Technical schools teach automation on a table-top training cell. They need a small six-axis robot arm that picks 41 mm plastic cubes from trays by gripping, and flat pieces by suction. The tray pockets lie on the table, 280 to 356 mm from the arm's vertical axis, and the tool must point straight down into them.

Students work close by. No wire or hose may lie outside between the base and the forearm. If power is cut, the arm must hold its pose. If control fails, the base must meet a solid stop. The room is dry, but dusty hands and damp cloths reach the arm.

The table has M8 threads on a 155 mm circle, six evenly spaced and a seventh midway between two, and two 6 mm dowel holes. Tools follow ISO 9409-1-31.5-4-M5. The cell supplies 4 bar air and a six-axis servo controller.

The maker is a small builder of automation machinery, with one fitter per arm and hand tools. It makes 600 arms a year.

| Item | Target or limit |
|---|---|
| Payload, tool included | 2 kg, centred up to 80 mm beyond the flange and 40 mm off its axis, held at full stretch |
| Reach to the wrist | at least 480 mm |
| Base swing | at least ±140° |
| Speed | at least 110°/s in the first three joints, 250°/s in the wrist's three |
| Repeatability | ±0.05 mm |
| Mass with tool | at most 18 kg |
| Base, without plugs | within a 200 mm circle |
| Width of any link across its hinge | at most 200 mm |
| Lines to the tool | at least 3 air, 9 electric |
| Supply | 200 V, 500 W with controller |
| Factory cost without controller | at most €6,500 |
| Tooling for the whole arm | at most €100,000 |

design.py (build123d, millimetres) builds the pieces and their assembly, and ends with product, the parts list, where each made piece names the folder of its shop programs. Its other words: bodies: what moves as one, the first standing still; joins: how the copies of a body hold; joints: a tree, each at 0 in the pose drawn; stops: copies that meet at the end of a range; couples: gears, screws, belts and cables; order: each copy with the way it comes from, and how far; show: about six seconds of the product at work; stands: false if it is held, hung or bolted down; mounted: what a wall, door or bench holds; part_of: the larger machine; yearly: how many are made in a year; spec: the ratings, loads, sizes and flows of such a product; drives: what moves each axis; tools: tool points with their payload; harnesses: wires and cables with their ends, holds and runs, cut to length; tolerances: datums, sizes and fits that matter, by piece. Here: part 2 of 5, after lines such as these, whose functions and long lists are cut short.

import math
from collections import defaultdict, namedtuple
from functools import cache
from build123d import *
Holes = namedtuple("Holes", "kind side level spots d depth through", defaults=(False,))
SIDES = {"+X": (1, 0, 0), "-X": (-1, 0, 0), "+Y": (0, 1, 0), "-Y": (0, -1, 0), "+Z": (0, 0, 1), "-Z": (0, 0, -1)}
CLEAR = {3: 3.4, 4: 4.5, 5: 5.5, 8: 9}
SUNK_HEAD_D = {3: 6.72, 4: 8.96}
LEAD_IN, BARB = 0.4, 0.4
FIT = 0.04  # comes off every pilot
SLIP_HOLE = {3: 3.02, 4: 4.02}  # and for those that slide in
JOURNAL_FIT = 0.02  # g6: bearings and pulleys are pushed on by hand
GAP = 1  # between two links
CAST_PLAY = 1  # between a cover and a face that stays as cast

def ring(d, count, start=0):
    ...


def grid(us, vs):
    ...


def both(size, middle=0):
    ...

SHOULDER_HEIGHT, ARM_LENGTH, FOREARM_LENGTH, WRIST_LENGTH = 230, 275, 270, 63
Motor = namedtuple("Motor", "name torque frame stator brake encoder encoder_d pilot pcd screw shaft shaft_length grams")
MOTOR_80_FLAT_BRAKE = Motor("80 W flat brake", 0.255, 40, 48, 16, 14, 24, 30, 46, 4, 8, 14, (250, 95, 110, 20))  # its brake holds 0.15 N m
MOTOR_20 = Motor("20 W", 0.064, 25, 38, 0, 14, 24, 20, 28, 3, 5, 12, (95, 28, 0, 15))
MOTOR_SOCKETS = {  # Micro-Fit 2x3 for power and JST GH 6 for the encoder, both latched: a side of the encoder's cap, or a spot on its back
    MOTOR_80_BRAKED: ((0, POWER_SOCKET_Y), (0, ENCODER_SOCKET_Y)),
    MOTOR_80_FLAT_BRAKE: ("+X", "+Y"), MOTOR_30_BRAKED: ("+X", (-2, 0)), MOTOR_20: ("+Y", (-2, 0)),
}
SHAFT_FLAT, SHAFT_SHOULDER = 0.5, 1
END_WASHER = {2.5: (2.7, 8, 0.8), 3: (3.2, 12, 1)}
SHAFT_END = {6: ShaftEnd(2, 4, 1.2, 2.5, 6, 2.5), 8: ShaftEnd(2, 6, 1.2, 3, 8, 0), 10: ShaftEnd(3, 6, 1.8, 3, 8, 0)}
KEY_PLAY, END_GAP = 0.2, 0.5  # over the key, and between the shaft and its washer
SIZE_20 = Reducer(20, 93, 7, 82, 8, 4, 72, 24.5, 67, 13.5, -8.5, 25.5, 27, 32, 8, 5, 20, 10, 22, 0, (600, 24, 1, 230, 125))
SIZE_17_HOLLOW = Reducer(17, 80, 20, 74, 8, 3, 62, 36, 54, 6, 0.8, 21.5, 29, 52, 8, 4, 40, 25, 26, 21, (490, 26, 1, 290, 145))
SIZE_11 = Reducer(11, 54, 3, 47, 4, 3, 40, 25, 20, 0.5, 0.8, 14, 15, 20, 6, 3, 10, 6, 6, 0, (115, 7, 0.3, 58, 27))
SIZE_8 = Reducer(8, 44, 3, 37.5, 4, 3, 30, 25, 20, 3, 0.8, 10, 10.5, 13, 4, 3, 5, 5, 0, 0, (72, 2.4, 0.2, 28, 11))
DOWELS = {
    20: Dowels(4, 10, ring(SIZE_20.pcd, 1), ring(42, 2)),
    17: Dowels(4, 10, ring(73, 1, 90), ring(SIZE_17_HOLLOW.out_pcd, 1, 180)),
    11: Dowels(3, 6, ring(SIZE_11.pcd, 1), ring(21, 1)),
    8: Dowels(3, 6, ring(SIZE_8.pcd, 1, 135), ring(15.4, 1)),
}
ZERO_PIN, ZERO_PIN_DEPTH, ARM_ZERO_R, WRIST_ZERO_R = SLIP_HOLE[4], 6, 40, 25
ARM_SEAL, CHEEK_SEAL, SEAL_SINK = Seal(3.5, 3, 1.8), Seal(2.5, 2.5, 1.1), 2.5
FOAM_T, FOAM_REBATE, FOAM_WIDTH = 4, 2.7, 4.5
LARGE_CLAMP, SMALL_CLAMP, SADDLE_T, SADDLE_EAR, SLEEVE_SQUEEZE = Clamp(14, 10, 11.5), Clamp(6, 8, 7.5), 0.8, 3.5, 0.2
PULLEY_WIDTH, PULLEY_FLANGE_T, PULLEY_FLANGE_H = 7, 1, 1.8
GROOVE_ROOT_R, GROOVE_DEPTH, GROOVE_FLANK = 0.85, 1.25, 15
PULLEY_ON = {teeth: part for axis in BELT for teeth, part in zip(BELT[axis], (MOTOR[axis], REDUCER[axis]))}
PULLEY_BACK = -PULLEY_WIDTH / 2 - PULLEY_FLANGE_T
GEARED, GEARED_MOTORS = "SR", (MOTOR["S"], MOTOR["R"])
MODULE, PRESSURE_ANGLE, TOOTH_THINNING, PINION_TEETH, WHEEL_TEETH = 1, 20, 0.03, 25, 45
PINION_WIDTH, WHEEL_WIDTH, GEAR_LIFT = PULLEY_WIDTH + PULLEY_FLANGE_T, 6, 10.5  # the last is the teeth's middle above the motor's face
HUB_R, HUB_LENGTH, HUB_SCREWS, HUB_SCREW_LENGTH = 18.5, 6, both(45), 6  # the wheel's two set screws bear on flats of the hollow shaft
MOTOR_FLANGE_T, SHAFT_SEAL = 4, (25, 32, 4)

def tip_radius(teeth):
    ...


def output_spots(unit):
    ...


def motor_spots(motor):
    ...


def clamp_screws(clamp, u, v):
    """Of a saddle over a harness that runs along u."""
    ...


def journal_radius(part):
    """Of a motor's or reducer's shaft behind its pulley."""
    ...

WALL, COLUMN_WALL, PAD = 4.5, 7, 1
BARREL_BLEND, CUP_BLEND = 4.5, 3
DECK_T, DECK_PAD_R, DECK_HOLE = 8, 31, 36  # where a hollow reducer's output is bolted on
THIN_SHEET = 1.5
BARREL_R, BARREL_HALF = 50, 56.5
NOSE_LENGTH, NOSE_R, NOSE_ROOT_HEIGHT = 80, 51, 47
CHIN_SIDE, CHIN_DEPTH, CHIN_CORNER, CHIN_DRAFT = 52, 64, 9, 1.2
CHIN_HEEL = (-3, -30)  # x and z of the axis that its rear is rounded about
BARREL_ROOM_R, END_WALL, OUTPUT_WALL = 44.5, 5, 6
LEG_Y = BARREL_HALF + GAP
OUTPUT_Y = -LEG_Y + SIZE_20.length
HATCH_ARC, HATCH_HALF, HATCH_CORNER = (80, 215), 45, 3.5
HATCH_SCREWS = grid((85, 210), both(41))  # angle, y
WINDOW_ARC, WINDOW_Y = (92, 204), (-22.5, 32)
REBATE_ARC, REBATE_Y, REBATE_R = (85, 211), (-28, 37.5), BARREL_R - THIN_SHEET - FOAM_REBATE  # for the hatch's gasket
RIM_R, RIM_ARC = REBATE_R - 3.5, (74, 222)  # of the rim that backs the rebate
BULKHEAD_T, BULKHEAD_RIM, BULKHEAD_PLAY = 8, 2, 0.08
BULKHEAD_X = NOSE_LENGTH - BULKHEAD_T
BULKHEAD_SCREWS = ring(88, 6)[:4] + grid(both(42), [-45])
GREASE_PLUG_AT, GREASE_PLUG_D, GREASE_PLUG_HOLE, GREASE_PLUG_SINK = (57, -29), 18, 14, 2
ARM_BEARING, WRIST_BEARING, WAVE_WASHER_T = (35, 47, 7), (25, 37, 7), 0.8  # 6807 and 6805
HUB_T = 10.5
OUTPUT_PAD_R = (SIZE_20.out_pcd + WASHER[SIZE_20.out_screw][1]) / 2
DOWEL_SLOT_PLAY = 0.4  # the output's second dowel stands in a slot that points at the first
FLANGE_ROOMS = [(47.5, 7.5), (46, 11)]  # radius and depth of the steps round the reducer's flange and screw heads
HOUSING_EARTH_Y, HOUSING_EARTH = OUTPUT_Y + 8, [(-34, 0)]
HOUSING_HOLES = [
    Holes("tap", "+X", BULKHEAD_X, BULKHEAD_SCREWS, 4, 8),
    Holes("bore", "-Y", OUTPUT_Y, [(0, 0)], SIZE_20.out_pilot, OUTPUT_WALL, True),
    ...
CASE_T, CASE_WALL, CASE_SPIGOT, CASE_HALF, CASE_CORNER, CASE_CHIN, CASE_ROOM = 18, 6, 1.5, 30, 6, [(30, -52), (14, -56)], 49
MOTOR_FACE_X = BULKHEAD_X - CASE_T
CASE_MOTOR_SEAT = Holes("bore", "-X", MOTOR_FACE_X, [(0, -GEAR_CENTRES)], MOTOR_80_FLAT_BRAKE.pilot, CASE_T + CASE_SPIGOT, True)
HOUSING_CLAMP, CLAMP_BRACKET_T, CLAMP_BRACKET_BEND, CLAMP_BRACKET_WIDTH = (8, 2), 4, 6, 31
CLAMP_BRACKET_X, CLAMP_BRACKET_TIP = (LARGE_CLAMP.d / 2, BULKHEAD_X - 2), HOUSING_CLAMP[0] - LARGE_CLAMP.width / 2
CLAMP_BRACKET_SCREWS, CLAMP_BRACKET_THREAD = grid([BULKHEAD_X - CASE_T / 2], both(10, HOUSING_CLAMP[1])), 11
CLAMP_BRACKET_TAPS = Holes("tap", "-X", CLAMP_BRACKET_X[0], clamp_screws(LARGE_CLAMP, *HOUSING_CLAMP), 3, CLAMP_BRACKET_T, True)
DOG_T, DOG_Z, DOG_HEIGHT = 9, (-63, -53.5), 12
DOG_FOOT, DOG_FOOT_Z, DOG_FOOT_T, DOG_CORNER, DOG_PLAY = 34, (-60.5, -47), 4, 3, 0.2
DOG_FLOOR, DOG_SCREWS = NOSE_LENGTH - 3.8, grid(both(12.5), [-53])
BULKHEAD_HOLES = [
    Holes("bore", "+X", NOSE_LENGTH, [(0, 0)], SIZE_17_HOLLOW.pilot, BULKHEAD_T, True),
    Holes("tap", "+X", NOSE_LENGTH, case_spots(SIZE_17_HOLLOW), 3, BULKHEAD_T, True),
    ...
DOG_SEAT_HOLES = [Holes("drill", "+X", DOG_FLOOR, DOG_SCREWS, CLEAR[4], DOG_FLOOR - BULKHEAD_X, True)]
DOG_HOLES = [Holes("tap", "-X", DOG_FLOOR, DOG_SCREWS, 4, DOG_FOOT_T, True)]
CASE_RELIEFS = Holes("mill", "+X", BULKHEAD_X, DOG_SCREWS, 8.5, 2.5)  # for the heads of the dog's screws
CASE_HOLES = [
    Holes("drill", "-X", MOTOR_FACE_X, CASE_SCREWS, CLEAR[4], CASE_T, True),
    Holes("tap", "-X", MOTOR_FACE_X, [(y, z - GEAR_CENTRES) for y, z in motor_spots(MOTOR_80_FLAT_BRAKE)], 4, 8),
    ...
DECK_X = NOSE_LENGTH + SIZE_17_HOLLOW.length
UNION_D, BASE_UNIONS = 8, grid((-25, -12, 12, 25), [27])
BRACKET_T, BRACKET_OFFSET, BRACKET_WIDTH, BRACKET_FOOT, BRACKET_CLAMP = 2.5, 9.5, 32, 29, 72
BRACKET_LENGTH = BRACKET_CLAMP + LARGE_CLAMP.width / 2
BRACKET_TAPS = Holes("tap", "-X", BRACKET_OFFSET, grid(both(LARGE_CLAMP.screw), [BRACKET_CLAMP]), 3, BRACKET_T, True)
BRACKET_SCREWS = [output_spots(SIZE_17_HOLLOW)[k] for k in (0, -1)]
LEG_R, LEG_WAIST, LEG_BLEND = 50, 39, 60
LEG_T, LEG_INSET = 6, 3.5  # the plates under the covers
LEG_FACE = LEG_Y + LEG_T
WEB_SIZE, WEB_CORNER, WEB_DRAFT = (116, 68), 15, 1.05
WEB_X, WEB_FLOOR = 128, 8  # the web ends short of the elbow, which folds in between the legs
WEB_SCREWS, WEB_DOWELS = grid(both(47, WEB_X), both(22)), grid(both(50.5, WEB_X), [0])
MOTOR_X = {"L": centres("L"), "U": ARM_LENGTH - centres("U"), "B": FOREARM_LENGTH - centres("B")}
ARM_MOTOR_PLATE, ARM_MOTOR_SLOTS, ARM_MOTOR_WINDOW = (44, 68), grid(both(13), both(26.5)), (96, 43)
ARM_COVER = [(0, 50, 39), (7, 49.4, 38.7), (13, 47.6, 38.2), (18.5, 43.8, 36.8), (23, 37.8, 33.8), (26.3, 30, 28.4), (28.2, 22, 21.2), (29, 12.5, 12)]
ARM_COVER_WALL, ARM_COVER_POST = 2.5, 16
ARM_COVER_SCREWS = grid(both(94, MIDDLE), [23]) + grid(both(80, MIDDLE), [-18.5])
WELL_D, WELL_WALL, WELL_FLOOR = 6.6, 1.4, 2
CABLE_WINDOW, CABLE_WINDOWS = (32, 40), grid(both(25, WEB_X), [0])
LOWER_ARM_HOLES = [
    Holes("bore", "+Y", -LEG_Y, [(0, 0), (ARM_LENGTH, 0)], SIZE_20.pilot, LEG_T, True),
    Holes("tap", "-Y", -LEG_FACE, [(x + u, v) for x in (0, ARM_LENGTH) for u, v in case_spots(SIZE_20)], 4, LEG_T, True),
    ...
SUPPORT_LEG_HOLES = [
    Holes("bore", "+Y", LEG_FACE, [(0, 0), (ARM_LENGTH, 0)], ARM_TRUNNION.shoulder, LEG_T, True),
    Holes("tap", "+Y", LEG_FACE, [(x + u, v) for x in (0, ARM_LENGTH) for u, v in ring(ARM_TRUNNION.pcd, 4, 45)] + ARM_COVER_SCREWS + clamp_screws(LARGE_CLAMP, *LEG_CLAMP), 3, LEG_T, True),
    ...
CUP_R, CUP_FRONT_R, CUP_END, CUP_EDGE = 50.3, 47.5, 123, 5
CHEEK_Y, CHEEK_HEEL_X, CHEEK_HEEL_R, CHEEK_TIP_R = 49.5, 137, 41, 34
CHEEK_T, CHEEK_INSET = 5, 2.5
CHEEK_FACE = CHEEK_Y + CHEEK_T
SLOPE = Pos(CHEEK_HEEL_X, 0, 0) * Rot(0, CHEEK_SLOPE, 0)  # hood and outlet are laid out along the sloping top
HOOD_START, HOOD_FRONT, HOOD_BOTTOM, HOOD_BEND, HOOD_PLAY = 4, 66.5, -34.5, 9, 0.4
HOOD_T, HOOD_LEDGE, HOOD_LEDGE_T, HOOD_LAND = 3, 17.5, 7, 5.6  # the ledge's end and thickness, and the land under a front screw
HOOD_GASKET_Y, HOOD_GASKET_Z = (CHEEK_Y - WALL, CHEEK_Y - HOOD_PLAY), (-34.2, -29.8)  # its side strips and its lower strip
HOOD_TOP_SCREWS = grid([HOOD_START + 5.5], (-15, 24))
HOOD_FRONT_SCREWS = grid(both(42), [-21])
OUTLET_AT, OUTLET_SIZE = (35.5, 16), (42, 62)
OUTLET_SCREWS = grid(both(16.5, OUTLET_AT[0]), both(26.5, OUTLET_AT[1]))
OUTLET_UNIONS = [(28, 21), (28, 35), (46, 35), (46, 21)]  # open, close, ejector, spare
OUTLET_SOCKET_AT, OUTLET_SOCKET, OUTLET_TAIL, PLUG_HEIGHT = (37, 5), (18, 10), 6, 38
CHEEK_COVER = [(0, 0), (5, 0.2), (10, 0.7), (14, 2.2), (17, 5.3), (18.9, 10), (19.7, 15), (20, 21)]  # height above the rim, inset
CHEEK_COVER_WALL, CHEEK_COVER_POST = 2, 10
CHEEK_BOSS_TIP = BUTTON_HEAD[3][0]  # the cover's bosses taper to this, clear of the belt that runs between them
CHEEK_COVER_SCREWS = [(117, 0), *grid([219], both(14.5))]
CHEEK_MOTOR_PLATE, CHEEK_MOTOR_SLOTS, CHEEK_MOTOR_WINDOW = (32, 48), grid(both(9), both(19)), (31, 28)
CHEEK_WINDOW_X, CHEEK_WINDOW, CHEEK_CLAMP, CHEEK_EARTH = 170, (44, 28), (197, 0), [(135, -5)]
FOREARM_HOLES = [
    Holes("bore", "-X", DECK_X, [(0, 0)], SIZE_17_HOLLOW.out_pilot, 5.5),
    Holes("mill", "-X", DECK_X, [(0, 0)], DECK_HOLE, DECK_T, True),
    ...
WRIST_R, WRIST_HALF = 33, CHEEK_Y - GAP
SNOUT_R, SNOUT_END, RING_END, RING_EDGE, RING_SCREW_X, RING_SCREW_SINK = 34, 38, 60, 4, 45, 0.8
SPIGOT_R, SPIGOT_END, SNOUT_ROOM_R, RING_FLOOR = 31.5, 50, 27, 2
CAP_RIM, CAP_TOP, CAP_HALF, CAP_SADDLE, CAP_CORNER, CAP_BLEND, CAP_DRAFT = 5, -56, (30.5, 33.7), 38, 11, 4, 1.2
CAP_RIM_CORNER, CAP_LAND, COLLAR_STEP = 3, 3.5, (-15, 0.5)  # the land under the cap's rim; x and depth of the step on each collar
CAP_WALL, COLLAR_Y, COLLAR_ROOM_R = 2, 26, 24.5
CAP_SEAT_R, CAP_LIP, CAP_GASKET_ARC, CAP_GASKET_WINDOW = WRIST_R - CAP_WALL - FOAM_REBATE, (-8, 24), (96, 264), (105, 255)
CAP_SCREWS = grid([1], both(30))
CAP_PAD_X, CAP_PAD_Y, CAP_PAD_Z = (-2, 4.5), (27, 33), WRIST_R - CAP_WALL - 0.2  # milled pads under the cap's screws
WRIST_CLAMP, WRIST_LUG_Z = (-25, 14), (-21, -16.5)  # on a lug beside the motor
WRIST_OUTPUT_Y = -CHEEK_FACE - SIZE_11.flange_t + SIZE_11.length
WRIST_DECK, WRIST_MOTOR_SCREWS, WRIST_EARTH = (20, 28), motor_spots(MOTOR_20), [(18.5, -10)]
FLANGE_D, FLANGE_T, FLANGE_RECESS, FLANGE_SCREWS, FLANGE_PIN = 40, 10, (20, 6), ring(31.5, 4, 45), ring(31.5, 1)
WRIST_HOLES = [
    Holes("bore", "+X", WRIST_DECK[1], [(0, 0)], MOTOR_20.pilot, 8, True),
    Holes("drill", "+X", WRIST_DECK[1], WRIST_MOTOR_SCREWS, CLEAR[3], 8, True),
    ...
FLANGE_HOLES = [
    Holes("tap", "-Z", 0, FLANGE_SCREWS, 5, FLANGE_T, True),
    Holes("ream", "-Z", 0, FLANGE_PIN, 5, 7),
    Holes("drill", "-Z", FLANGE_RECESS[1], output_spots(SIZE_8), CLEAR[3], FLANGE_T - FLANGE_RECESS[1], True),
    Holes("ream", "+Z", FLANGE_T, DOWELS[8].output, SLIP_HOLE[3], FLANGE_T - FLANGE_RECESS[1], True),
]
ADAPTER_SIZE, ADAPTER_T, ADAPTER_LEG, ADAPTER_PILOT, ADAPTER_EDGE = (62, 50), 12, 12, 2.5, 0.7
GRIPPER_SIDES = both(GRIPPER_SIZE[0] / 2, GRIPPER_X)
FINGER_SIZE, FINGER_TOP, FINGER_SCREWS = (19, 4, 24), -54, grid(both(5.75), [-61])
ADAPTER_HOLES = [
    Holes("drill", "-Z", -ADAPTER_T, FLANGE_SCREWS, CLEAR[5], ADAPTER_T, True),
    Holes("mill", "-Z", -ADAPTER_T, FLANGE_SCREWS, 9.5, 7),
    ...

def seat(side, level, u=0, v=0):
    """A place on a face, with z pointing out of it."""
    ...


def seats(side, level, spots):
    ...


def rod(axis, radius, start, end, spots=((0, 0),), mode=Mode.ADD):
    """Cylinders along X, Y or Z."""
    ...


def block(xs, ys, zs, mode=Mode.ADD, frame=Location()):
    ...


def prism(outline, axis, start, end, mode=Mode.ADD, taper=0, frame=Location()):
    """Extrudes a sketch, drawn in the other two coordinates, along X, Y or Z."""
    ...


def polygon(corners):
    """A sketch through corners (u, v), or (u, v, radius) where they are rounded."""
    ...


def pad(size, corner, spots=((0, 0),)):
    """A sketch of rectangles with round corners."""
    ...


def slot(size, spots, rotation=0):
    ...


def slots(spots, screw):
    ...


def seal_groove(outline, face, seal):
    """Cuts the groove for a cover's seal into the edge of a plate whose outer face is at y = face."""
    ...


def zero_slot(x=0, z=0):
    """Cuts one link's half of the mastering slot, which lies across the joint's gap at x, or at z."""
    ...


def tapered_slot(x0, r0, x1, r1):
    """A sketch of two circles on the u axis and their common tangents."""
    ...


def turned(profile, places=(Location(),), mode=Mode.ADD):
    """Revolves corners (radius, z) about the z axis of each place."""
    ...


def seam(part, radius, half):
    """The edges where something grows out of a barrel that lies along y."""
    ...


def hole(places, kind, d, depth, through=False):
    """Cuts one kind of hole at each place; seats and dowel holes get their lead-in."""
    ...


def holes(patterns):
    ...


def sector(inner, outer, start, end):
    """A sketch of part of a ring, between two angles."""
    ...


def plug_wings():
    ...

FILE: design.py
def make_plug_bracket():
    x, t = BRACKET_OFFSET, BRACKET_T
    with BuildPart() as bracket:
        prism(polygon([(x, 0, 2 * t), (BRACKET_FOOT, 0), (BRACKET_FOOT, t), (x + t, t, t), (x + t, BRACKET_LENGTH), (x, BRACKET_LENGTH)]), "Y", *both(BRACKET_WIDTH / 2))
        prism(plug_wings(), "X", x, x + t)
        rod("Z", CLEAR[4] / 2, 0, t, BRACKET_SCREWS, Mode.SUBTRACT)
        holes([BRACKET_TAPS])
    return bracket.part


# ---------------------------------------------------------------- turret and elbow


def chin_outline(inset, top=0):
    """The square lower half of the nose, which holds the motor and its pinion."""
    half, foot, side = NOSE_R - inset, NOSE_R - CHIN_DRAFT - inset, CHIN_SIDE - 0.6 * inset
    with BuildSketch(mode=Mode.PRIVATE) as outline:
        with BuildLine():
            Polyline((foot, -side), (half, 0), (-half, 0), (-foot, -side))
            ThreePointArc((-foot, -side), (0, inset - CHIN_DEPTH), (foot, -side))
        make_face()
        fillet(outline.vertices().group_by(Axis.Y)[0], CHIN_CORNER - inset)
        if top:
            Rectangle(3 * NOSE_R, -2 * top, mode=Mode.SUBTRACT)
    return outline.sketch


def crown_outline(half, height):
    """The round upper half of the nose."""
    with BuildSketch(mode=Mode.PRIVATE) as outline:
        with BuildLine():
            if half == height:
                CenterArc((0, 0), half, 0, 180)
            else:
                add(Edge.make_ellipse(half, height, start_angle=0, end_angle=180))
            Line((-half, 0), (half, 0))
        make_face()
    return outline.sketch


def nose_outline(inset):
    with BuildSketch(mode=Mode.PRIVATE) as outline:
        add([chin_outline(inset), crown_outline(NOSE_R - inset, NOSE_R - inset)])
    return outline.sketch


def nose_body(inset):
    half, (heel_x, heel_z) = NOSE_R - inset, CHIN_HEEL
    with BuildPart(mode=Mode.PRIVATE) as nose:
        loft([Plane.YZ.offset(heel_x) * crown_outline(half, NOSE_ROOT_HEIGHT - inset), Plane.YZ.offset(NOSE_LENGTH) * crown_outline(half, half)], ruled=True)
        prism(chin_outline(inset), "X", heel_x, NOSE_LENGTH)
        revolve(Plane.YZ.offset(heel_x) * chin_outline(inset, heel_z), Axis((heel_x, 0, heel_z), (0, 1, 0)), 100)
    return nose.part


def hatch_recess():
    """Its sides are bevelled, and its lower end runs out toward the chin, so that the pattern draws."""
    floor, half, play, depth = BARREL_R - THIN_SHEET, HATCH_HALF + CAST_PLAY, math.degrees(CAST_PLAY / BARREL_R), THIN_SHEET + 1
    start, (x, z) = HATCH_ARC[0] - play, ring(2 * floor, 1, HATCH_ARC[1] + play)[0]
    with BuildPart(mode=Mode.PRIVATE) as recess:
        turned([(floor, -half), (floor + depth, -half - depth), (floor + depth, half + depth), (floor, half)], [seat("+Y", 0)])
        prism(sector(floor - 1, floor + depth + 1, start, HATCH_ARC[1] + 10), "Y", *both(BARREL_HALF), Mode.INTERSECT)
        prism(polygon([(x, z), (x + 1, z - 20), (0, z - 20), (0, z)]), "Y", *both(BARREL_HALF), Mode.SUBTRACT)
    return recess.part


@cache
def housing_skin():
    with BuildPart() as skin:
        add(nose_body(0))
        rod("Y", BARREL_R, *both(BARREL_HALF))
        fillet(seam(skin, BARREL_R, BARREL_HALF), BARREL_BLEND)
        add(hatch_recess(), mode=Mode.SUBTRACT)
    return skin.part


def housing_room():
    wall_y = OUTPUT_Y + OUTPUT_WALL - PAD
    with BuildPart(mode=Mode.PRIVATE) as room:
        add(nose_body(WALL))
        rod("Y", BARREL_ROOM_R + WALL, -BARREL_HALF, wall_y, mode=Mode.SUBTRACT)
        turned([(0, wall_y), (BARREL_ROOM_R, wall_y), (BARREL_ROOM_R, BARREL_HALF - END_WALL, 3), (0, BARREL_HALF - END_WALL)], [seat("+Y", 0)])
    return room.part


@cache
def housing_casting():
    with BuildPart() as casting:
        add(housing_skin())
        add(housing_room(), mode=Mode.SUBTRACT)
        # Pocket for the reducer, the pads for its output, and the hub of the support bearing
        turned([(0, -BARREL_HALF), (BARREL_ROOM_R, -BARREL_HALF), (BARREL_ROOM_R, OUTPUT_Y + PAD, 3), (0, OUTPUT_Y + PAD)], [seat("+Y", 0)], Mode.SUBTRACT)
        rod("Y", SIZE_20.race_r, OUTPUT_Y, OUTPUT_Y + PAD)
        rod("Y", OUTPUT_PAD_R, OUTPUT_Y, OUTPUT_Y + OUTPUT_WALL)
        rod("Y", ARM_BEARING[1] / 2 + 5, BARREL_HALF - HUB_T, BARREL_HALF)
        rod("X", 5, BULKHEAD_X - 13, NOSE_LENGTH, BULKHEAD_SCREWS)
        # Bosses for the mastering pin and the earth screw, and the window under the hatch with its rim and rebate
        rod("Y", 5.5, BARREL_HALF - HUB_T, BARREL_HALF, [(ARM_ZERO_R, 0)])
        rod("Y", 5.5, OUTPUT_Y + PAD, HOUSING_EARTH_Y, HOUSING_EARTH)
        prism(sector(RIM_R, REBATE_R + 1, *RIM_ARC), "Y", OUTPUT_Y + OUTPUT_WALL / 2, HATCH_HALF)
        prism(sector(REBATE_R, BARREL_R, *REBATE_ARC), "Y", *REBATE_Y, Mode.SUBTRACT)
        prism(sector(RIM_R - 1, BARREL_R, *WINDOW_ARC), "Y", *WINDOW_Y, Mode.SUBTRACT)
    return casting.part


def hatch_seats(radius):
    return [Rot(0, 90 - angle, 0) * Pos(0, y, radius) for angle, y in HATCH_SCREWS]


def dowel_slot():
    return slot((SLIP_HOLE[4] + DOWEL_SLOT_PLAY, SLIP_HOLE[4]), DOWELS[20].output[1:])


def make_joint_housing():
    with BuildPart() as housing:
        add(housing_casting())
        prism(nose_outline(BULKHEAD_RIM), "X", BULKHEAD_X, NOSE_LENGTH, Mode.SUBTRACT)
        for radius, depth in FLANGE_ROOMS:
            rod("Y", radius, -BARREL_HALF, depth - BARREL_HALF, mode=Mode.SUBTRACT)
        zero_slot(NOSE_LENGTH + GAP / 2)
        holes(HOUSING_HOLES)
        prism(dowel_slot(), "Y", OUTPUT_Y, OUTPUT_Y + OUTPUT_WALL, Mode.SUBTRACT)
        hole(hatch_seats(BARREL_R), "tap", 3, BARREL_R - RIM_R + 1, True)
    return housing.part


def make_hatch():
    with BuildPart() as hatch:
        prism(sector(BARREL_R - THIN_SHEET, BARREL_R, *HATCH_ARC), "Y", *both(HATCH_HALF))
        fillet(hatch.edges().filter_by(lambda edge: edge.length < 2 * THIN_SHEET), HATCH_CORNER)
        hole(hatch_seats(BARREL_R), "drill", CLEAR[3], 2 * THIN_SHEET, True)
    return hatch.part


HATCH_GASKET_ARC, HATCH_GASKET_Y = (REBATE_ARC[0] + 1, REBATE_ARC[1] - 1), (WINDOW_Y[0] - FOAM_WIDTH, WINDOW_Y[1] + FOAM_WIDTH)


def make_hatch_gasket():  # at its free thickness
    with BuildPart() as gasket:
        prism(sector(REBATE_R, REBATE_R + FOAM_T, *HATCH_GASKET_ARC), "Y", *HATCH_GASKET_Y)
        prism(sector(RIM_R, BARREL_R + 1, *WINDOW_ARC), "Y", *WINDOW_Y, Mode.SUBTRACT)
    return gasket.part


def make_grease_plug():
    r = GREASE_PLUG_HOLE / 2
    barbs = [corner for z in (-1, -2.5) for corner in ((r - 0.5, z), (r + BARB, z))]
    with BuildPart() as plug:
        turned([(0, 1.2), (GREASE_PLUG_D / 2, 1.2, 1), (GREASE_PLUG_D / 2, 0), (r - 0.5, 0), *barbs, (r - 0.5, -4), (r - 2, -4), (r - 2, 0), (0, 0)])
    return plug.part


def dog_foot(play, open_end=0):
    low, high = DOG_FOOT_Z[0] - open_end, DOG_FOOT_Z[1]
    return pad((DOG_FOOT - play, high - low), DOG_CORNER, [(0, (low + high) / 2)])


def dog_blade():
    return pad((DOG_T, DOG_Z[1] - DOG_Z[0]), 1, [(0, sum(DOG_Z) / 2)])


def make_stop_dog():
    with BuildPart() as dog:
        prism(dog_foot(DOG_PLAY), "X", DOG_FLOOR, DOG_FLOOR + DOG_FOOT_T)
        prism(dog_blade(), "X", DOG_FLOOR + DOG_FOOT_T, NOSE_LENGTH + DOG_HEIGHT)
        holes(DOG_HOLES)
    return dog.part


def make_bulkhead(dog=False):  # carries the hollow reducer and the gear case
    with BuildPart() as bulkhead:
        prism(nose_outline(BULKHEAD_RIM + BULKHEAD_PLAY), "X", BULKHEAD_X, NOSE_LENGTH)
        chamfer(bulkhead.faces().sort_by(Axis.X)[0].edges(), LEAD_IN)
        holes(BULKHEAD_HOLES)
        if dog:
            prism(dog_foot(0, 2 * DOG_CORNER), "X", DOG_FLOOR, NOSE_LENGTH, Mode.SUBTRACT)
            holes(DOG_SEAT_HOLES)
    return bulkhead.part


def case_outline():
    side = [(CASE_HALF, CASE_HALF), *CASE_CHIN]
    return polygon([(way * y, z, CASE_CORNER) for way in (1, -1) for y, z in side[::way]])


def make_gear_case():
    spigot = (SIZE_17_HOLLOW.pilot - JOURNAL_FIT) / 2
    with BuildPart() as case:
        prism(case_outline(), "X", MOTOR_FACE_X, BULKHEAD_X)
        turned([(0, 0), (spigot, 0), (spigot, CASE_SPIGOT - LEAD_IN), (spigot - LEAD_IN, CASE_SPIGOT), (0, CASE_SPIGOT)], [seat("+X", BULKHEAD_X)])
        holes([CASE_MOTOR_SEAT, CASE_RELIEFS, *CASE_HOLES])
    return case.part


def make_clamp_bracket():
    (face, foot), t, bend, y = CLAMP_BRACKET_X, CLAMP_BRACKET_T, CLAMP_BRACKET_BEND, CASE_HALF
    section = [(foot, y), (foot, y + t), (face, y + t, bend + t), (face, CLAMP_BRACKET_TIP), (face + t, CLAMP_BRACKET_TIP), (face + t, y, bend)]
    with BuildPart() as bracket:
        prism(polygon(section), "Z", *both(CLAMP_BRACKET_WIDTH / 2, HOUSING_CLAMP[1]))
        rod("Y", CLEAR[4] / 2, y, y + t, CLAMP_BRACKET_SCREWS, Mode.SUBTRACT)
        holes([CLAMP_BRACKET_TAPS])
    return bracket.part


# ---------------------------------------------------------------- lower arm


def leg_outline(radius, waist):
    """Two round ends, blended into a narrower waist."""
    rise = waist + LEG_BLEND
    run = math.sqrt((radius + LEG_BLEND) ** 2 - rise**2)
    x, z = (size * radius / (radius + LEG_BLEND) for size in (run, rise))
    with BuildSketch(mode=Mode.PRIVATE) as outline:
        with BuildLine():
            ThreePointArc((x, z), (-radius, 0), (x, -z))
            RadiusArc((x, -z), (run, -waist), LEG_BLEND)
            Line((run, -waist), (ARM_LENGTH - run, -waist))
            RadiusArc((ARM_LENGTH - run, -waist), (ARM_LENGTH - x, -z), LEG_BLEND)
            ThreePointArc((ARM_LENGTH - x, -z), (ARM_LENGTH + radius, 0), (ARM_LENGTH - x, z))
            RadiusArc((ARM_LENGTH - x, z), (ARM_LENGTH - run, waist), LEG_BLEND)
            Line((ARM_LENGTH - run, waist), (run, waist))
            RadiusArc((run, waist), (x, z), LEG_BLEND)
        make_face()
    return outline.sketch


def leg_plate_outline():
    return leg_outline(LEG_R - LEG_INSET, LEG_WAIST - LEG_INSET)


def web_outline(inset):
    return pad((WEB_SIZE[0] - 2 * inset, WEB_SIZE[1] - 2 * inset), WEB_CORNER - inset, [(WEB_X, 0)])


@cache
def lower_arm_skin():
    with BuildPart() as skin:
        prism(leg_plate_outline(), "Y", -LEG_FACE, -LEG_Y - PAD)
        rod("Y", LEG_R - LEG_INSET, -LEG_FACE, -LEG_Y, [(0, 0), (ARM_LENGTH, 0)])
        extrude(Plane(seat("+Y", -LEG_Y - PAD)) * web_outline(0), 2 * LEG_Y + PAD, taper=WEB_DRAFT)
    return skin.part


@cache
def lower_arm_casting():
    with BuildPart() as casting:
        add(lower_arm_skin())
        extrude(Plane(seat("+Y", WEB_FLOOR - LEG_FACE)) * web_outline(WALL), LEG_Y + LEG_FACE - WEB_FLOOR, taper=WEB_DRAFT, mode=Mode.SUBTRACT)
        rod("Y", 6.5, LEG_Y - 18, LEG_Y, WEB_SCREWS)
        rod("Y", 4.5, LEG_Y - 12, LEG_Y, WEB_DOWELS)
        prism(pad(ARM_MOTOR_WINDOW, 4, [(WEB_X, 0)]), "Y", -LEG_FACE, WEB_FLOOR - LEG_FACE, Mode.SUBTRACT)
    return casting.part


def make_lower_arm():
    with BuildPart() as arm:
        add(lower_arm_casting())
        seal_groove(leg_plate_outline(), -LEG_FACE, ARM_SEAL)
        holes(LOWER_ARM_HOLES)
    return arm.part


def support_leg_blank():
    with BuildPart() as leg:
        prism(leg_plate_outline(), "Y", LEG_Y, LEG_FACE)
        prism(pad(CABLE_WINDOW, 8, CABLE_WINDOWS), "Y", LEG_Y, LEG_FACE, Mode.SUBTRACT)
    return leg.part


def make_support_leg():
    with BuildPart() as leg:
        add(support_leg_blank())
        seal_groove(leg_plate_outline(), LEG_FACE, ARM_SEAL)
        holes(SUPPORT_LEG_HOLES)
    return leg.part


def make_motor_plate(motor, size, spots, thickness):  # slides in its slots to tension the belt
    with BuildPart() as plate:
        prism(pad(size, 3), "Z", 0, thickness)
        rod("Z", motor.pilot / 2 + 0.15, 0, thickness, mode=Mode.SUBTRACT)
        rod("Z", CLEAR[motor.screw] / 2, 0, thickness, motor_spots(motor), Mode.SUBTRACT)
        prism(slots(spots, motor.screw), "Z", 0, thickness, Mode.SUBTRACT)
    return plate.part


def trunnion_profile(pin):
    """Outside and inside of a hollow pivot, each from its flange to its tip."""
    shoulder, journal, bore = (pin.shoulder - FIT) / 2, (pin.bearing[0] - JOURNAL_FIT) / 2, pin.bore / 2
    step = pin.plate + GAP
    tip = step + pin.bearing[2]
    outside = [(pin.flange_d / 2, -pin.flange_t), (pin.flange_d / 2, 0), (shoulder, 0), (shoulder, step - LEAD_IN), (shoulder - LEAD_IN, step), (journal, step), (journal, tip - LEAD_IN), (journal - LEAD_IN, tip)]
    return outside, [(bore + 3, -pin.flange_t), (bore, 3 - pin.flange_t), (bore, tip - 1.5), (bore + 1.5, tip)]


def make_trunnion(pin):
    outside, inside = trunnion_profile(pin)
    with BuildPart() as trunnion:
        turned(outside + inside[::-1])
        rod("Z", CLEAR[3] / 2, -pin.flange_t, 0, ring(pin.pcd, 4, 45), Mode.SUBTRACT)
    return trunnion.part


def inner_rows(rows, wall):
    """Rows (height, half sizes ...) of the surface one wall inside; it runs out 1 under the rim."""
    inner = [(-1, *(size - wall + 0.05 for size in rows[0][1:]))]
    for before, row, after in zip(rows, rows[1:], rows[2:]):
        leans = [math.atan2(a - b, after[0] - before[0]) for a, b in zip(before[1:], after[1:])]
        inner.append((row[0] - wall * math.sin(sum(leans) / len(leans)), *(size - wall * math.cos(lean) for size, lean in zip(row[1:], leans))))
    return inner + [(rows[-1][0] - wall, *rows[-1][1:])]


@cache
def arm_cover_body(wall=0):
    with BuildPart(mode=Mode.PRIVATE) as body:
        loft([Plane.XY.offset(h) * leg_outline(radius, waist) for h, radius, waist in (inner_rows(ARM_COVER, wall) if wall else ARM_COVER)])
    return body.part


def well_profiles(post, tip):
    """The boss that stands on a post inside a cover, and the well that sinks the screw into it."""
    r, floor, top = WELL_D / 2, post + WELL_FLOOR, post + 12
    end = [(tip / 2, post), (r + WELL_WALL, floor)] if tip else [(r + WELL_WALL - 0.3, post)]
    boss = [(0, post), *end, (r + WELL_WALL + 2, top), (0, top)]
    return boss, [(0, post), (CLEAR[3] / 2, post), (CLEAR[3] / 2 + 0.05, floor), (r, floor), (r + 2, top), (0, top)]


def cover_sides(body, wall, post, spots, tip=None):
    """A cover's outside with its wells, and its room less the bosses."""
    boss, well = well_profiles(post, tip)
    with BuildPart(mode=Mode.PRIVATE) as outside:
        add(body())
        turned(well, seats("+Z", 0, spots), Mode.SUBTRACT)
    with BuildPart(mode=Mode.PRIVATE) as room:
        add(body(wall))
        turned(boss, seats("+Z", 0, spots), Mode.SUBTRACT)
    return outside.part, room.part


def arm_cover_sides():
    return cover_sides(arm_cover_body, ARM_COVER_WALL, LEG_T + ARM_COVER_POST, ARM_COVER_SCREWS)


def make_arm_cover():
    outside, room = arm_cover_sides()
    with BuildPart() as cover:
        add(outside)
        add(room, mode=Mode.SUBTRACT)
    return cover.part


# ---------------------------------------------------------------- forearm


def cheek_outline(inset):
    return tapered_slot(CHEEK_HEEL_X, CHEEK_HEEL_R - inset, FOREARM_LENGTH, CHEEK_TIP_R - inset)


@cache
def forearm_skin():
    top, front, far = CHEEK_HEEL_R - HOOD_T, HOOD_FRONT - HOOD_T, FOREARM_LENGTH
    with BuildPart() as skin:
        prism(cheek_outline(0), "Y", *both(CHEEK_Y))
        # The fork's gap, and the rebate that the hood lies in
        gap = [(HOOD_START - CAST_PLAY, CUP_R), (HOOD_START - CAST_PLAY, top), (front, top, HOOD_BEND - HOOD_T), (front, -CUP_R), (far, -CUP_R), (far, CUP_R)]
        prism(polygon(gap), "Y", *both(CHEEK_Y), Mode.SUBTRACT, frame=SLOPE)
        turned([(0, NOSE_LENGTH + GAP), (CUP_R, NOSE_LENGTH + GAP), (CUP_FRONT_R, CUP_END, CUP_EDGE), (0, CUP_END)], [seat("+X", 0)])
        for way in (-1, 1):
            prism(cheek_outline(CHEEK_INSET), "Y", way * CHEEK_Y, way * CHEEK_FACE)
        fillet(skin.edges().filter_by(GeomType.BSPLINE), CUP_BLEND)
    return skin.part


def hood_rebate(thickness, start, end):
    """A sketch of a band that lies on the floor of the gasket's rebate, from x = start on the top to z = end on the front."""
    top, front, t = CHEEK_HEEL_R - HOOD_T - FOAM_REBATE, HOOD_FRONT - HOOD_T - FOAM_REBATE, thickness
    return polygon([(start, top), (front, top, FOAM_T), (front, end), (front + t, end), (front + t, top + t, FOAM_T + t), (start, top + t)])

@cache
def forearm_casting():
    top, front, far = CHEEK_HEEL_R - HOOD_T, HOOD_FRONT - HOOD_T, FOREARM_LENGTH
    with BuildPart(mode=Mode.PRIVATE) as room:
        prism(cheek_outline(WALL), "Y", *both(CHEEK_Y - WALL))
        block((0, CUP_END), both(CHEEK_Y), both(CUP_R), Mode.SUBTRACT)
        block((HOOD_START - CAST_PLAY - WALL, HOOD_LEDGE), both(CHEEK_Y), (top - HOOD_LEDGE_T, CUP_R), Mode.SUBTRACT, SLOPE)
        block((HOOD_LEDGE, far), both(CHEEK_Y - WALL), (0, CUP_R), frame=SLOPE)
        prism(pad((12, 9), 3, [(y * 1.03, z) for y, z in HOOD_FRONT_SCREWS]), "X", front - 7, front, Mode.SUBTRACT, frame=SLOPE)
    with BuildPart() as casting:
        add(forearm_skin())
        add(room.part, mode=Mode.SUBTRACT)
        prism(hood_rebate(FOAM_T, HOOD_LEDGE - FOAM_WIDTH - 0.5, -CUP_R), "Y", *both(CHEEK_Y), Mode.SUBTRACT, frame=SLOPE)
        with Locations(*(SLOPE * place for place in seats("+X", front - FOAM_REBATE / 2, HOOD_FRONT_SCREWS))):
            Cylinder(HOOD_LAND / 2, FOAM_REBATE)
        turned([(0, NOSE_LENGTH), (CUP_R - WALL, NOSE_LENGTH), (CUP_FRONT_R - WALL, DECK_X + PAD, 4), (0, DECK_X + PAD)], [seat("+X", 0)], Mode.SUBTRACT)
        rod("X", DECK_PAD_R, DECK_X, DECK_X + DECK_T)
        prism(pad(CHEEK_MOTOR_WINDOW, 3, [(MOTOR_X["B"], 0)]), "Y", 0, -CHEEK_FACE, Mode.SUBTRACT)
        prism(pad(CHEEK_WINDOW, 8, [(CHEEK_WINDOW_X, 0)]), "Y", 0, CHEEK_FACE, Mode.SUBTRACT)
    return casting.part


def hood_seats(sink=0):
    """The screws of the hood: on its top, and on its front."""
    return [[SLOPE * place for place in row] for row in (seats("+Z", CHEEK_HEEL_R - sink, HOOD_TOP_SCREWS), seats("+X", HOOD_FRONT - sink, HOOD_FRONT_SCREWS))]


def make_forearm():
    with BuildPart() as forearm:
        add(forearm_casting())
        for face in both(CHEEK_FACE):
            seal_groove(cheek_outline(CHEEK_INSET), face, CHEEK_SEAL)
        zero_slot(NOSE_LENGTH + GAP / 2)
        holes(FOREARM_HOLES)
        for row in hood_seats(HOOD_T):
            hole(row, "tap", 3, 7, True)
    return forearm.part


HOOD_HOLES = [Holes("tap", "+Z", CHEEK_HEEL_R, OUTLET_SCREWS, 3, HOOD_T, True)]


def hood_window():
    with BuildSketch(mode=Mode.PRIVATE) as outline:
        add(pad([size + 3 for size in OUTLET_SOCKET], 2, [OUTLET_SOCKET_AT]))
        with Locations(*OUTLET_UNIONS):
            Circle(UNION_D / 2 + 0.3)
    return outline.sketch


def make_hood():
    top, front, t = CHEEK_HEEL_R, HOOD_FRONT, HOOD_T
    section = [(HOOD_START, top), (front, top, HOOD_BEND), (front, HOOD_BOTTOM), (front - t, HOOD_BOTTOM), (front - t, top - t, HOOD_BEND - t), (HOOD_START, top - t)]
    with BuildPart() as hood:
        prism(polygon(section), "Y", *both(CHEEK_Y - HOOD_PLAY))
        prism(hood_window(), "Z", top - t, top, Mode.SUBTRACT)
        with Locations(*seats("+Z", top, HOOD_TOP_SCREWS)):
            CounterSinkHole(CLEAR[3] / 2, SUNK_HEAD_D[3] / 2, t, 90)
        rod("X", CLEAR[3] / 2 + 0.2, front - t, front, HOOD_FRONT_SCREWS, Mode.SUBTRACT)
        holes(HOOD_HOLES)
    return hood.part


def make_hood_gasket():  # at its free thickness
    with BuildPart() as gasket:
        prism(hood_rebate(FOAM_T, HOOD_LEDGE - FOAM_WIDTH, HOOD_GASKET_Z[0]), "Y", *both(HOOD_GASKET_Y[1]))
        block((HOOD_LEDGE, HOOD_FRONT), both(HOOD_GASKET_Y[0]), (HOOD_GASKET_Z[1], CHEEK_HEEL_R), Mode.SUBTRACT)
    return gasket.part


def make_outlet_plate():
    with BuildPart() as plate:
        prism(pad(OUTLET_SIZE, 3, [OUTLET_AT]), "Z", 0, THIN_SHEET)
        prism(pad([size + 0.2 for size in OUTLET_SOCKET], 1, [OUTLET_SOCKET_AT]), "Z", 0, THIN_SHEET, Mode.SUBTRACT)
        rod("Z", CLEAR[3] / 2, 0, THIN_SHEET, OUTLET_SCREWS, Mode.SUBTRACT)
        rod("Z", UNION_D / 2 + 0.15, 0, THIN_SHEET, OUTLET_UNIONS, Mode.SUBTRACT)
    return plate.part


@cache
def cheek_cover_body(wall=0):
    rows = [(h, -inset) for h, inset in CHEEK_COVER]
    with BuildPart(mode=Mode.PRIVATE) as body:
        loft([Plane.XY.offset(h) * cheek_outline(-out) for h, out in (inner_rows(rows, wall) if wall else rows)])
    return body.part


def cheek_cover_sides():
    return cover_sides(cheek_cover_body, CHEEK_COVER_WALL, CHEEK_T + CHEEK_COVER_POST, CHEEK_COVER_SCREWS, CHEEK_BOSS_TIP)


def make_cheek_cover():
    outside, room = cheek_cover_sides()
    with BuildPart() as cover:
        add(outside)
        add(room, mode=Mode.SUBTRACT)
    return cover.part


# ---------------------------------------------------------------- wrist


@cache
def wrist_skin():
    with BuildPart() as skin:
        rod("Y", WRIST_R, *both(WRIST_HALF))
        turned([(0, 0), (WRIST_R - 1.5, 0), (SNOUT_R, SNOUT_END), (0, SNOUT_END)], [seat("+X", 0)])
        fillet(seam(skin, WRIST_R, WRIST_HALF), BARREL_BLEND)
        edge, top = CAP_RIM + CAST_PLAY, CAP_HALF[1] - 0.5
        land = [(edge, top), (edge + CAP_LAND - 1, top), (edge + CAP_LAND + 1, top - 3)]
        prism(polygon(land + [(x, -z) for x, z in land[::-1]]), "Y", *both(CAP_SADDLE - 1))
    return skin.part


def cap_seat(radius, end):
    """A sketch of a half round whose sides run on to x = end."""
    with BuildSketch(mode=Mode.PRIVATE) as outline:
        with BuildLine():
            Polyline((0, -radius), (end, -radius), (end, radius), (0, radius))
            CenterArc((0, 0), radius, 90, 180)
        make_face()
    return outline.sketch


def cap_pads(height):
    with BuildPart(mode=Mode.PRIVATE) as pads:
        for y, z in grid(both(1), both(1)):
            block(CAP_PAD_X, [y * end for end in CAP_PAD_Y], (z * (COLLAR_ROOM_R + 1), z * height))
    return pads.part


@cache
def wrist_casting():
    (back, front), (lip_x, lip_z), (clamp_x, clamp_y), edge = WRIST_DECK, CAP_LIP, WRIST_CLAMP, CAP_RIM + CAST_PLAY
    room = [(-WRIST_R, WRIST_R), (lip_x, WRIST_R), (lip_x, lip_z), (13, lip_z), (back + PAD, 20, 4)]
    with BuildPart() as casting:
        add(wrist_skin())
        rod("X", SPIGOT_R, SNOUT_END, SPIGOT_END)
        step = math.degrees(math.acos(COLLAR_STEP[0] / WRIST_R))
        prism(sector(WRIST_R - COLLAR_STEP[1], SNOUT_R, step, 360 - step), "Y", *both(WRIST_HALF), Mode.SUBTRACT)
        # The barrel is open under the cap, which sits on four pads over the gasket's seat
        prism(pad((2 * SNOUT_END, 2 * (CAP_SADDLE + CAST_PLAY)), CAP_RIM_CORNER + CAST_PLAY, [(edge - SNOUT_END, 0)]), "Z", *both(SNOUT_R), Mode.SUBTRACT)
        prism(cap_seat(CAP_SEAT_R, edge), "Y", *both(CAP_SADDLE + CAST_PLAY))
        add(cap_pads(CAP_PAD_Z))
        prism(polygon(room + [(x, -z, *r) for x, z, *r in room[::-1]]), "Y", *both(COLLAR_Y), Mode.SUBTRACT)
        (rear, near), tip = both(SMALL_CLAMP.width / 2, clamp_x), clamp_y - SMALL_CLAMP.screw - SADDLE_EAR
        prism(polygon([(rear, tip, 2), (near, tip, 2), (near, COLLAR_Y - 4, 2), (near + 7, COLLAR_Y - 4), (near + 7, COLLAR_Y), (rear, COLLAR_Y, 2)]), "Z", *WRIST_LUG_Z)
        rod("Y", COLLAR_ROOM_R, -WRIST_HALF, WRIST_OUTPUT_Y + PAD, mode=Mode.SUBTRACT)
        rod("Y", COLLAR_ROOM_R - 1.5, COLLAR_Y, WRIST_HALF - HUB_T, mode=Mode.SUBTRACT)
        turned([(0, front - PAD), (SNOUT_ROOM_R - 3, front - PAD), (SNOUT_ROOM_R, front + 6, 4), (SNOUT_ROOM_R, SPIGOT_END), (0, SPIGOT_END)], [seat("+X", 0)], Mode.SUBTRACT)
        rod("Y", SIZE_11.race_r, WRIST_OUTPUT_Y, PAD - COLLAR_Y)
        rod("X", SIZE_8.flange_d / 2, front - 2 * PAD, front)
        prism(pad((MOTOR_20.frame + 2,) * 2, 3), "X", back, back + 2 * PAD)
    return casting.part


def cap_seats(radius):
    return seats("+Z", radius, CAP_SCREWS) + seats("-Z", -radius, CAP_SCREWS)


def ring_seats(radius):
    return [seat("-Y", -radius, RING_SCREW_X), seat("+Y", radius, RING_SCREW_X)]


T_ZERO_SEAT = seat("-Z", -SPIGOT_R, RING_SCREW_X)
WRIST_CLAMP_TAPS = Holes("tap", "-Z", WRIST_LUG_Z[0], clamp_screws(SMALL_CLAMP, *WRIST_CLAMP), 3, WRIST_LUG_Z[1] - WRIST_LUG_Z[0], True)


def make_wrist_body():
    with BuildPart() as wrist:
        add(wrist_casting())
        holes([*WRIST_HOLES, WRIST_CLAMP_TAPS])
        hole(cap_seats(CAP_PAD_Z), "tap", 3, 8.5)
        hole(ring_seats(SPIGOT_R), "tap", 3, 6, True)
        hole([T_ZERO_SEAT], "drill", ZERO_PIN, ZERO_PIN_DEPTH, True)
    return wrist.part


@cache
def wrist_cap_body(wall=0):
    """A rounded box over the motor, blended into a saddle that lies on the barrel."""
    rim, r, side = CAP_RIM + bool(wall), WRIST_R - wall, CAP_HALF[0] - 0.7 - wall
    end, flare, box = CAP_SADDLE + bool(wall), CAP_BLEND + wall, (CAP_HALF[0] - wall, r + 0.3) if wall else CAP_HALF
    with BuildPart(mode=Mode.PRIVATE) as saddle:
        half = [(r, end), (r, side, flare - 0.5), (r + flare, side - 1)]
        turned([(0, end), *half, *[(c[0], -c[1], *c[2:]) for c in half[::-1]], (0, -end)], [seat("+Y", 0)])
        if wall:  # inside, the blend ends one wall lower
            rod("Y", r + CAP_BLEND, *both(end), mode=Mode.INTERSECT)
        block((0, rim), both(end), both(r))
        extrude(Plane(seat("-X", rim)) * polygon([(end, r), (-end, r), (-end, -r), (end, -r)]), rim - CAP_TOP, taper=CAP_DRAFT / 2, mode=Mode.INTERSECT)
    with BuildPart(mode=Mode.PRIVATE) as body:
        extrude(Plane(seat("-X", rim)) * pad([2 * size for size in box], CAP_CORNER + 1.5 - wall), rim - CAP_TOP - wall, taper=CAP_DRAFT)
        fillet(body.faces().sort_by(Axis.X)[0].edges(), CAP_CORNER - 1 - wall)
        add(saddle.part)
    return body.part


def wrist_cap_room():
    """The inside, and what rounds the four corners of the rim."""
    with BuildSketch(mode=Mode.PRIVATE) as corners:
        with Locations(*grid([CAP_RIM], both(CAP_SADDLE))):
            Rectangle(2 * CAP_RIM_CORNER, 2 * CAP_RIM_CORNER)
        with Locations(*grid([CAP_RIM - CAP_RIM_CORNER], both(CAP_SADDLE - CAP_RIM_CORNER))):
            Circle(CAP_RIM_CORNER + 0.05, mode=Mode.SUBTRACT)
    with BuildPart(mode=Mode.PRIVATE) as room:
        add(wrist_cap_body(CAP_WALL))
        prism(corners.sketch, "Z", *both(SNOUT_R))
    return room.part


def make_wrist_cap():
    with BuildPart() as cap:
        add(wrist_cap_body())
        add(wrist_cap_room(), mode=Mode.SUBTRACT)
        hole(cap_seats(WRIST_R + 1), "drill", CLEAR[3], CAP_WALL + 2, True)
    return cap.part


CAP_GASKET_Y, CAP_GASKET_TONGUE = both(FOAM_WIDTH / 2, CAP_SADDLE - 0.5 - FOAM_WIDTH / 2), CAP_PAD_Y[0] - CAST_PLAY


def make_wrist_gasket():  # at its free thickness; a tongue at each end lies between the pads
    r = CAP_SEAT_R
    with BuildPart() as gasket:
        prism(sector(r, r + FOAM_T, 90, 270), "Y", *both(CAP_GASKET_TONGUE))
        prism(sector(r, r + FOAM_T, *CAP_GASKET_ARC), "Y", *both(CAP_GASKET_Y[1]))
        prism(sector(r - 1, WRIST_R, *CAP_GASKET_WINDOW), "Y", *both(CAP_GASKET_Y[0]), Mode.SUBTRACT)
    return gasket.part


RING_HOLES = [Holes(kind, side, way * SNOUT_R, [(0, RING_SCREW_X - SNOUT_END)], *size) for side, way in (("-X", -1), ("+X", 1)) for kind, *size in (("mill", 7, RING_SCREW_SINK), ("drill", CLEAR[3], 3, True))]


def wrist_ring_profile():
    """Outside and inside of the ring, each from the wrist to the flange."""
    length, bore, mouth = RING_END - SNOUT_END, SPIGOT_R + 0.05, FLANGE_D / 2 + 0.5
    outside = [(SNOUT_R - LEAD_IN, 0), (SNOUT_R, LEAD_IN), (SNOUT_R, length, RING_EDGE)]
    return outside, [(bore + LEAD_IN, 0), (bore, LEAD_IN), (bore, length - RING_FLOOR - 2), (bore - 2, length - RING_FLOOR), (mouth, length - RING_FLOOR), (mouth, length)]


def make_wrist_ring():
    outside, inside = wrist_ring_profile()
    with BuildPart() as wrist_ring:
        turned(outside + inside[::-1])
        holes(RING_HOLES)
    return wrist_ring.part


def flange_profile():
    """Outside and inside of the flange, each from its face to its back."""
    r, recess, depth, bore = FLANGE_D / 2, FLANGE_RECESS[0] / 2, FLANGE_RECESS[1], SIZE_8.out_pilot / 2
    outside = [(r - LEAD_IN, 0), (r, LEAD_IN), (r, FLANGE_T)]
    return outside, [(recess + LEAD_IN, 0), (recess, LEAD_IN), (recess, depth), (bore, depth), (bore, FLANGE_T)]


def make_tool_flange():
    outside, inside = flange_profile()
    with BuildPart() as flange:
        turned(outside + inside[::-1])
        holes(FLANGE_HOLES)
        with Locations(*seats("-Z", FLANGE_RECESS[1], output_spots(SIZE_8))):
            CounterSinkHole(CLEAR[3] / 2, SUNK_HEAD_D[3] / 2, FLANGE_T - FLANGE_RECESS[1], 90)
    return flange.part


# ---------------------------------------------------------------- tool


def make_tool_adapter():
    length, width = ADAPTER_SIZE
    pilot = (FLANGE_RECESS[0] - FIT) / 2
    with BuildPart() as adapter:
        block(both(length / 2), both(width / 2), (-ADAPTER_T, 0))
        block((GRIPPER_SIDES[1], length / 2), both(width / 2), (-ADAPTER_T - ADAPTER_LEG, 0))
        chamfer(adapter.faces().sort_by(Axis.Z)[-1].edges(), ADAPTER_EDGE)
        turned([(0, 0), (pilot, 0), (pilot, ADAPTER_PILOT - LEAD_IN), (pilot - LEAD_IN, ADAPTER_PILOT), (0, ADAPTER_PILOT)])
        holes(ADAPTER_HOLES)
    return adapter.part


FINGER_HOLES = [Holes("drill", "+Y", FINGER_SIZE[1], FINGER_SCREWS, CLEAR[3], FINGER_SIZE[1], True)]


def make_finger():
    with BuildPart() as finger:
        block(both(FINGER_SIZE[0] / 2), (0, FINGER_SIZE[1]), (FINGER_TOP - FINGER_SIZE[2], FINGER_TOP))
        holes(FINGER_HOLES)
    return finger.part


# ---------------------------------------------------------------- pulleys and gears


def shaft_end(teeth):
    """The keyed end that a pulley sits on."""
    return SHAFT_END[PULLEY_ON[teeth].shaft]


def washer_face(teeth):
    """A motor's pulley has its flange inboard and a reducer's outboard, so that the belt runs between the two."""
    return ("+Z", PULLEY_WIDTH / 2) if isinstance(PULLEY_ON[teeth], Motor) else ("-Z", PULLEY_BACK)


def washer_recess(teeth):
    tip = shaft_end(teeth)
    return [Holes("mill", *washer_face(teeth), [(0, 0)], END_WASHER[tip.screw][1] + 0.5, tip.sunk)] if tip.sunk else []


def keyway_top(shaft):
    tip = SHAFT_END[shaft]
    return shaft / 2 - tip.seat_depth + tip.key + KEY_PLAY


def make_pulley(teeth):  # the belt's middle at z = 0, the flange below, the keyway toward +x
    r, half, b, back = tip_radius(teeth), PULLEY_WIDTH / 2, PULLEY_ON[teeth].shaft / 2, PULLEY_BACK
    with BuildPart() as pulley:
        turned([(b, back), (r + PULLEY_FLANGE_H, back), (r + PULLEY_FLANGE_H, -half), (r, -half), (r, half), (b + LEAD_IN, half), (b, half - LEAD_IN)])
        groove = tapered_slot(0, GROOVE_ROOT_R, 1, GROOVE_ROOT_R + math.sin(math.radians(GROOVE_FLANK)))
        with BuildSketch(Plane.XY.offset(-half)):
            with PolarLocations(r - GROOVE_DEPTH + GROOVE_ROOT_R, teeth, 180 / teeth):
                add(groove)
        extrude(amount=PULLEY_WIDTH, mode=Mode.SUBTRACT)
        holes(washer_recess(teeth))
        block((0, keyway_top(2 * b)), both(shaft_end(teeth).key / 2), (back, half), Mode.SUBTRACT)
    return pulley.part


def gear_tip(teeth):
    return MODULE * (teeth / 2 + 1)


def involute(angle):
    return math.tan(angle) - angle


def gear_outline(teeth):
    """A sketch of involute teeth with round roots; one tooth lies on the u axis."""
    pitch, lean, step = MODULE * teeth / 2, math.radians(PRESSURE_ANGLE), 360 / teeth
    base, half = pitch * math.cos(lean), (math.pi * MODULE / 2 - TOOTH_THINNING) / (2 * pitch) + involute(lean)
    foot = max(base, pitch - MODULE)
    flank = [(r, math.degrees(half - involute(math.acos(base / r)))) for r in (foot + (gear_tip(teeth) - foot) * k / 5 for k in range(6))]
    with BuildSketch(mode=Mode.PRIVATE) as outline:
        with BuildLine():
            for k in range(teeth):
                rise, fall, next_rise = ([ring(2 * r, 1, n * step + way * angle)[0] for r, angle in flank] for n, way in ((k, -1), (k, 1), (k + 1, -1)))
                Spline(rise)
                RadiusArc(rise[-1], fall[-1], -gear_tip(teeth))
                Spline(fall[::-1])
                ThreePointArc(fall[0], ring(2 * pitch - 2.5 * MODULE, 1, (k + 0.5) * step)[0], next_rise[0])
        make_face()
    return outline.sketch


def pinion_profile():
    """Outside and inside of the blank, each from the end that slides into mesh."""
    r, half, bore = gear_tip(PINION_TEETH), PINION_WIDTH / 2, MOTOR_80_FLAT_BRAKE.shaft / 2
    return [(r - LEAD_IN, half), (r, half - LEAD_IN), (r, -half)], [(bore + LEAD_IN, half), (bore, half - LEAD_IN), (bore, -half)]


def make_pinion():  # the keyway toward +x
    outside, inside = pinion_profile()
    with BuildPart() as pinion:
        turned(outside + inside[::-1])
        prism(gear_outline(PINION_TEETH), "Z", *both(PINION_WIDTH / 2), Mode.INTERSECT)
        block((0, keyway_top(MOTOR_80_FLAT_BRAKE.shaft)), both(SHAFT_END[MOTOR_80_FLAT_BRAKE.shaft].key / 2), both(PINION_WIDTH / 2), Mode.SUBTRACT)
    return pinion.part


def wheel_profile():
    """Outside and inside of the blank, each from the end of its hub."""
    r, half, bore = gear_tip(WHEEL_TEETH), WHEEL_WIDTH / 2, SIZE_17_HOLLOW.shaft / 2
    back = -half - HUB_LENGTH
    return [(HUB_R, back), (HUB_R, -half), (r, -half), (r, half - LEAD_IN), (r - LEAD_IN, half)], [(bore + LEAD_IN, back), (bore, back + LEAD_IN), (bore, half)]


def hub_seats(radius):
    return [Rot(0, 0, angle) * seat("+X", radius, 0, -(WHEEL_WIDTH + HUB_LENGTH) / 2) for angle in HUB_SCREWS]


WHEEL_SEAT = Pos(0, 0, MOTOR_FACE_X + GEAR_LIFT - NOSE_LENGTH) * Rot(0, 180, 0)  # on the reducer, its hub first


def make_gear_wheel():
    outside, inside = wheel_profile()
    with BuildPart() as wheel:
        turned(outside + inside[::-1])
        prism(gear_outline(WHEEL_TEETH), "Z", *both(WHEEL_WIDTH + HUB_LENGTH), Mode.INTERSECT)
        hole(hub_seats(HUB_R), "tap", 3, HUB_R, True)
    return wheel.part


# ---------------------------------------------------------------- bought drive parts


def keyed_end(place, shaft):
    """Cuts a shaft's end, z pointing out of it: the pulley's seat up to the shoulder, the keyseat and the centre thread."""
    tip, r = SHAFT_END[shaft], (shaft - JOURNAL_FIT) / 2
    length = PULLEY_WIDTH + PULLEY_FLANGE_T - tip.sunk - END_GAP
    turned([(r - LEAD_IN, 0), (r, -LEAD_IN), (r, -length), (shaft, -length), (shaft, 0)], [place], Mode.SUBTRACT)
    block((shaft / 2 - tip.seat_depth, shaft), both(tip.key / 2), (-tip.key_length, 0), Mode.SUBTRACT, place)
    hole([place], "mill", tip.screw, tip.screw_length)


def motor_length(motor):
    return motor.stator + motor.brake + motor.encoder


def motor_outline(motor):
    return pad((motor.frame, motor.frame), motor.frame / 16)


def screw_ways(motor):
    """The two corners that are cut away behind a flange which is screwed on from the motor's side."""
    return pad((12, 12), 4, ring(motor.pcd + 5, 2, 45))


def make_stator(motor):
    rotor_r, shaft = motor.frame / 4, journal_radius(motor)
    with BuildPart() as stator:
        prism(motor_outline(motor), "Z", -motor.stator, 0)
        rod("Z", (motor.pilot - (JOURNAL_FIT if motor in GEARED_MOTORS else FIT)) / 2, 0, 2.5)
        rod("Z", rotor_r + 0.3, 5 - motor.stator, -9, mode=Mode.SUBTRACT)
        rod("Z", shaft + 0.03, -motor.stator, 2.5, mode=Mode.SUBTRACT)
        if motor in GEARED_MOTORS:
            prism(screw_ways(motor), "Z", -motor.stator, -MOTOR_FLANGE_T, Mode.SUBTRACT)
            rod("Z", CLEAR[motor.screw] / 2, -MOTOR_FLANGE_T, 0, motor_spots(motor), Mode.SUBTRACT)
        else:
            rod("Z", motor.screw / 2, -8, 0, motor_spots(motor), Mode.SUBTRACT)
    return stator.part


def make_rotor(motor):
    shaft = journal_radius(motor)
    with BuildPart() as rotor:
        rod("Z", shaft, 10.5 - motor_length(motor), motor.shaft_length)
        chamfer(rotor.edges().sort_by(Axis.Z)[-1], LEAD_IN)
        rod("Z", motor.frame / 4, 5.05 - motor.stator, -9.05)  # magnets
        rod("Z", motor.encoder_d * 0.35, -motor.stator - motor.brake - 3, -motor.stator - motor.brake - 2)  # code disc
        if motor.brake:
            rod("Z", motor.frame * 0.38, -motor.stator - 3.2, -motor.stator - 0.2)  # brake disc
        if motor.shaft in SHAFT_END:
            keyed_end(seat("+Z", motor.shaft_length), motor.shaft)
        else:
            block((shaft - SHAFT_FLAT, shaft), both(shaft), (3, motor.shaft_length), Mode.SUBTRACT)
    return rotor.part


def make_brake(motor):
    with BuildPart() as brake:
        prism(motor_outline(motor), "Z", -motor.stator - motor.brake, -motor.stator)
        rod("Z", motor.frame * 0.42, -motor.stator - 3.4, -motor.stator, mode=Mode.SUBTRACT)
        rod("Z", journal_radius(motor) + 1, -motor.stator - motor.brake, -motor.stator, mode=Mode.SUBTRACT)
        if motor in GEARED_MOTORS:
            prism(screw_ways(motor), "Z", -motor.stator - motor.brake, -motor.stator, Mode.SUBTRACT)
    return brake.part


def motor_sockets(motor):
    """The mouths of the power socket and the encoder socket."""
    back = -motor_length(motor)
    return [seat(where, motor.encoder_d / 2, 0, back + 5.4) if where in SIDES else seat("-Z", back, *where) for where in MOTOR_SOCKETS[motor]]


def make_encoder(motor):
    back, front, (power, signal) = -motor_length(motor), -motor.stator - motor.brake, motor_sockets(motor)
    with BuildPart() as encoder:
        rod("Z", motor.encoder_d / 2, back, front)
        fillet(encoder.edges().sort_by(Axis.Z)[0], 1.5)
        rod("Z", motor.encoder_d * 0.4, back + 10, front, mode=Mode.SUBTRACT)
        block(both(5.1), both(3.6), (-6.2, 0), Mode.SUBTRACT, power)
        block(both(4.6), both(2.3), (-3.2, 0), Mode.SUBTRACT, signal)
    return encoder.part


def race_z(unit):
    """Where the crossed rollers run."""
    return 12 if unit.bore else unit.length - 7.5
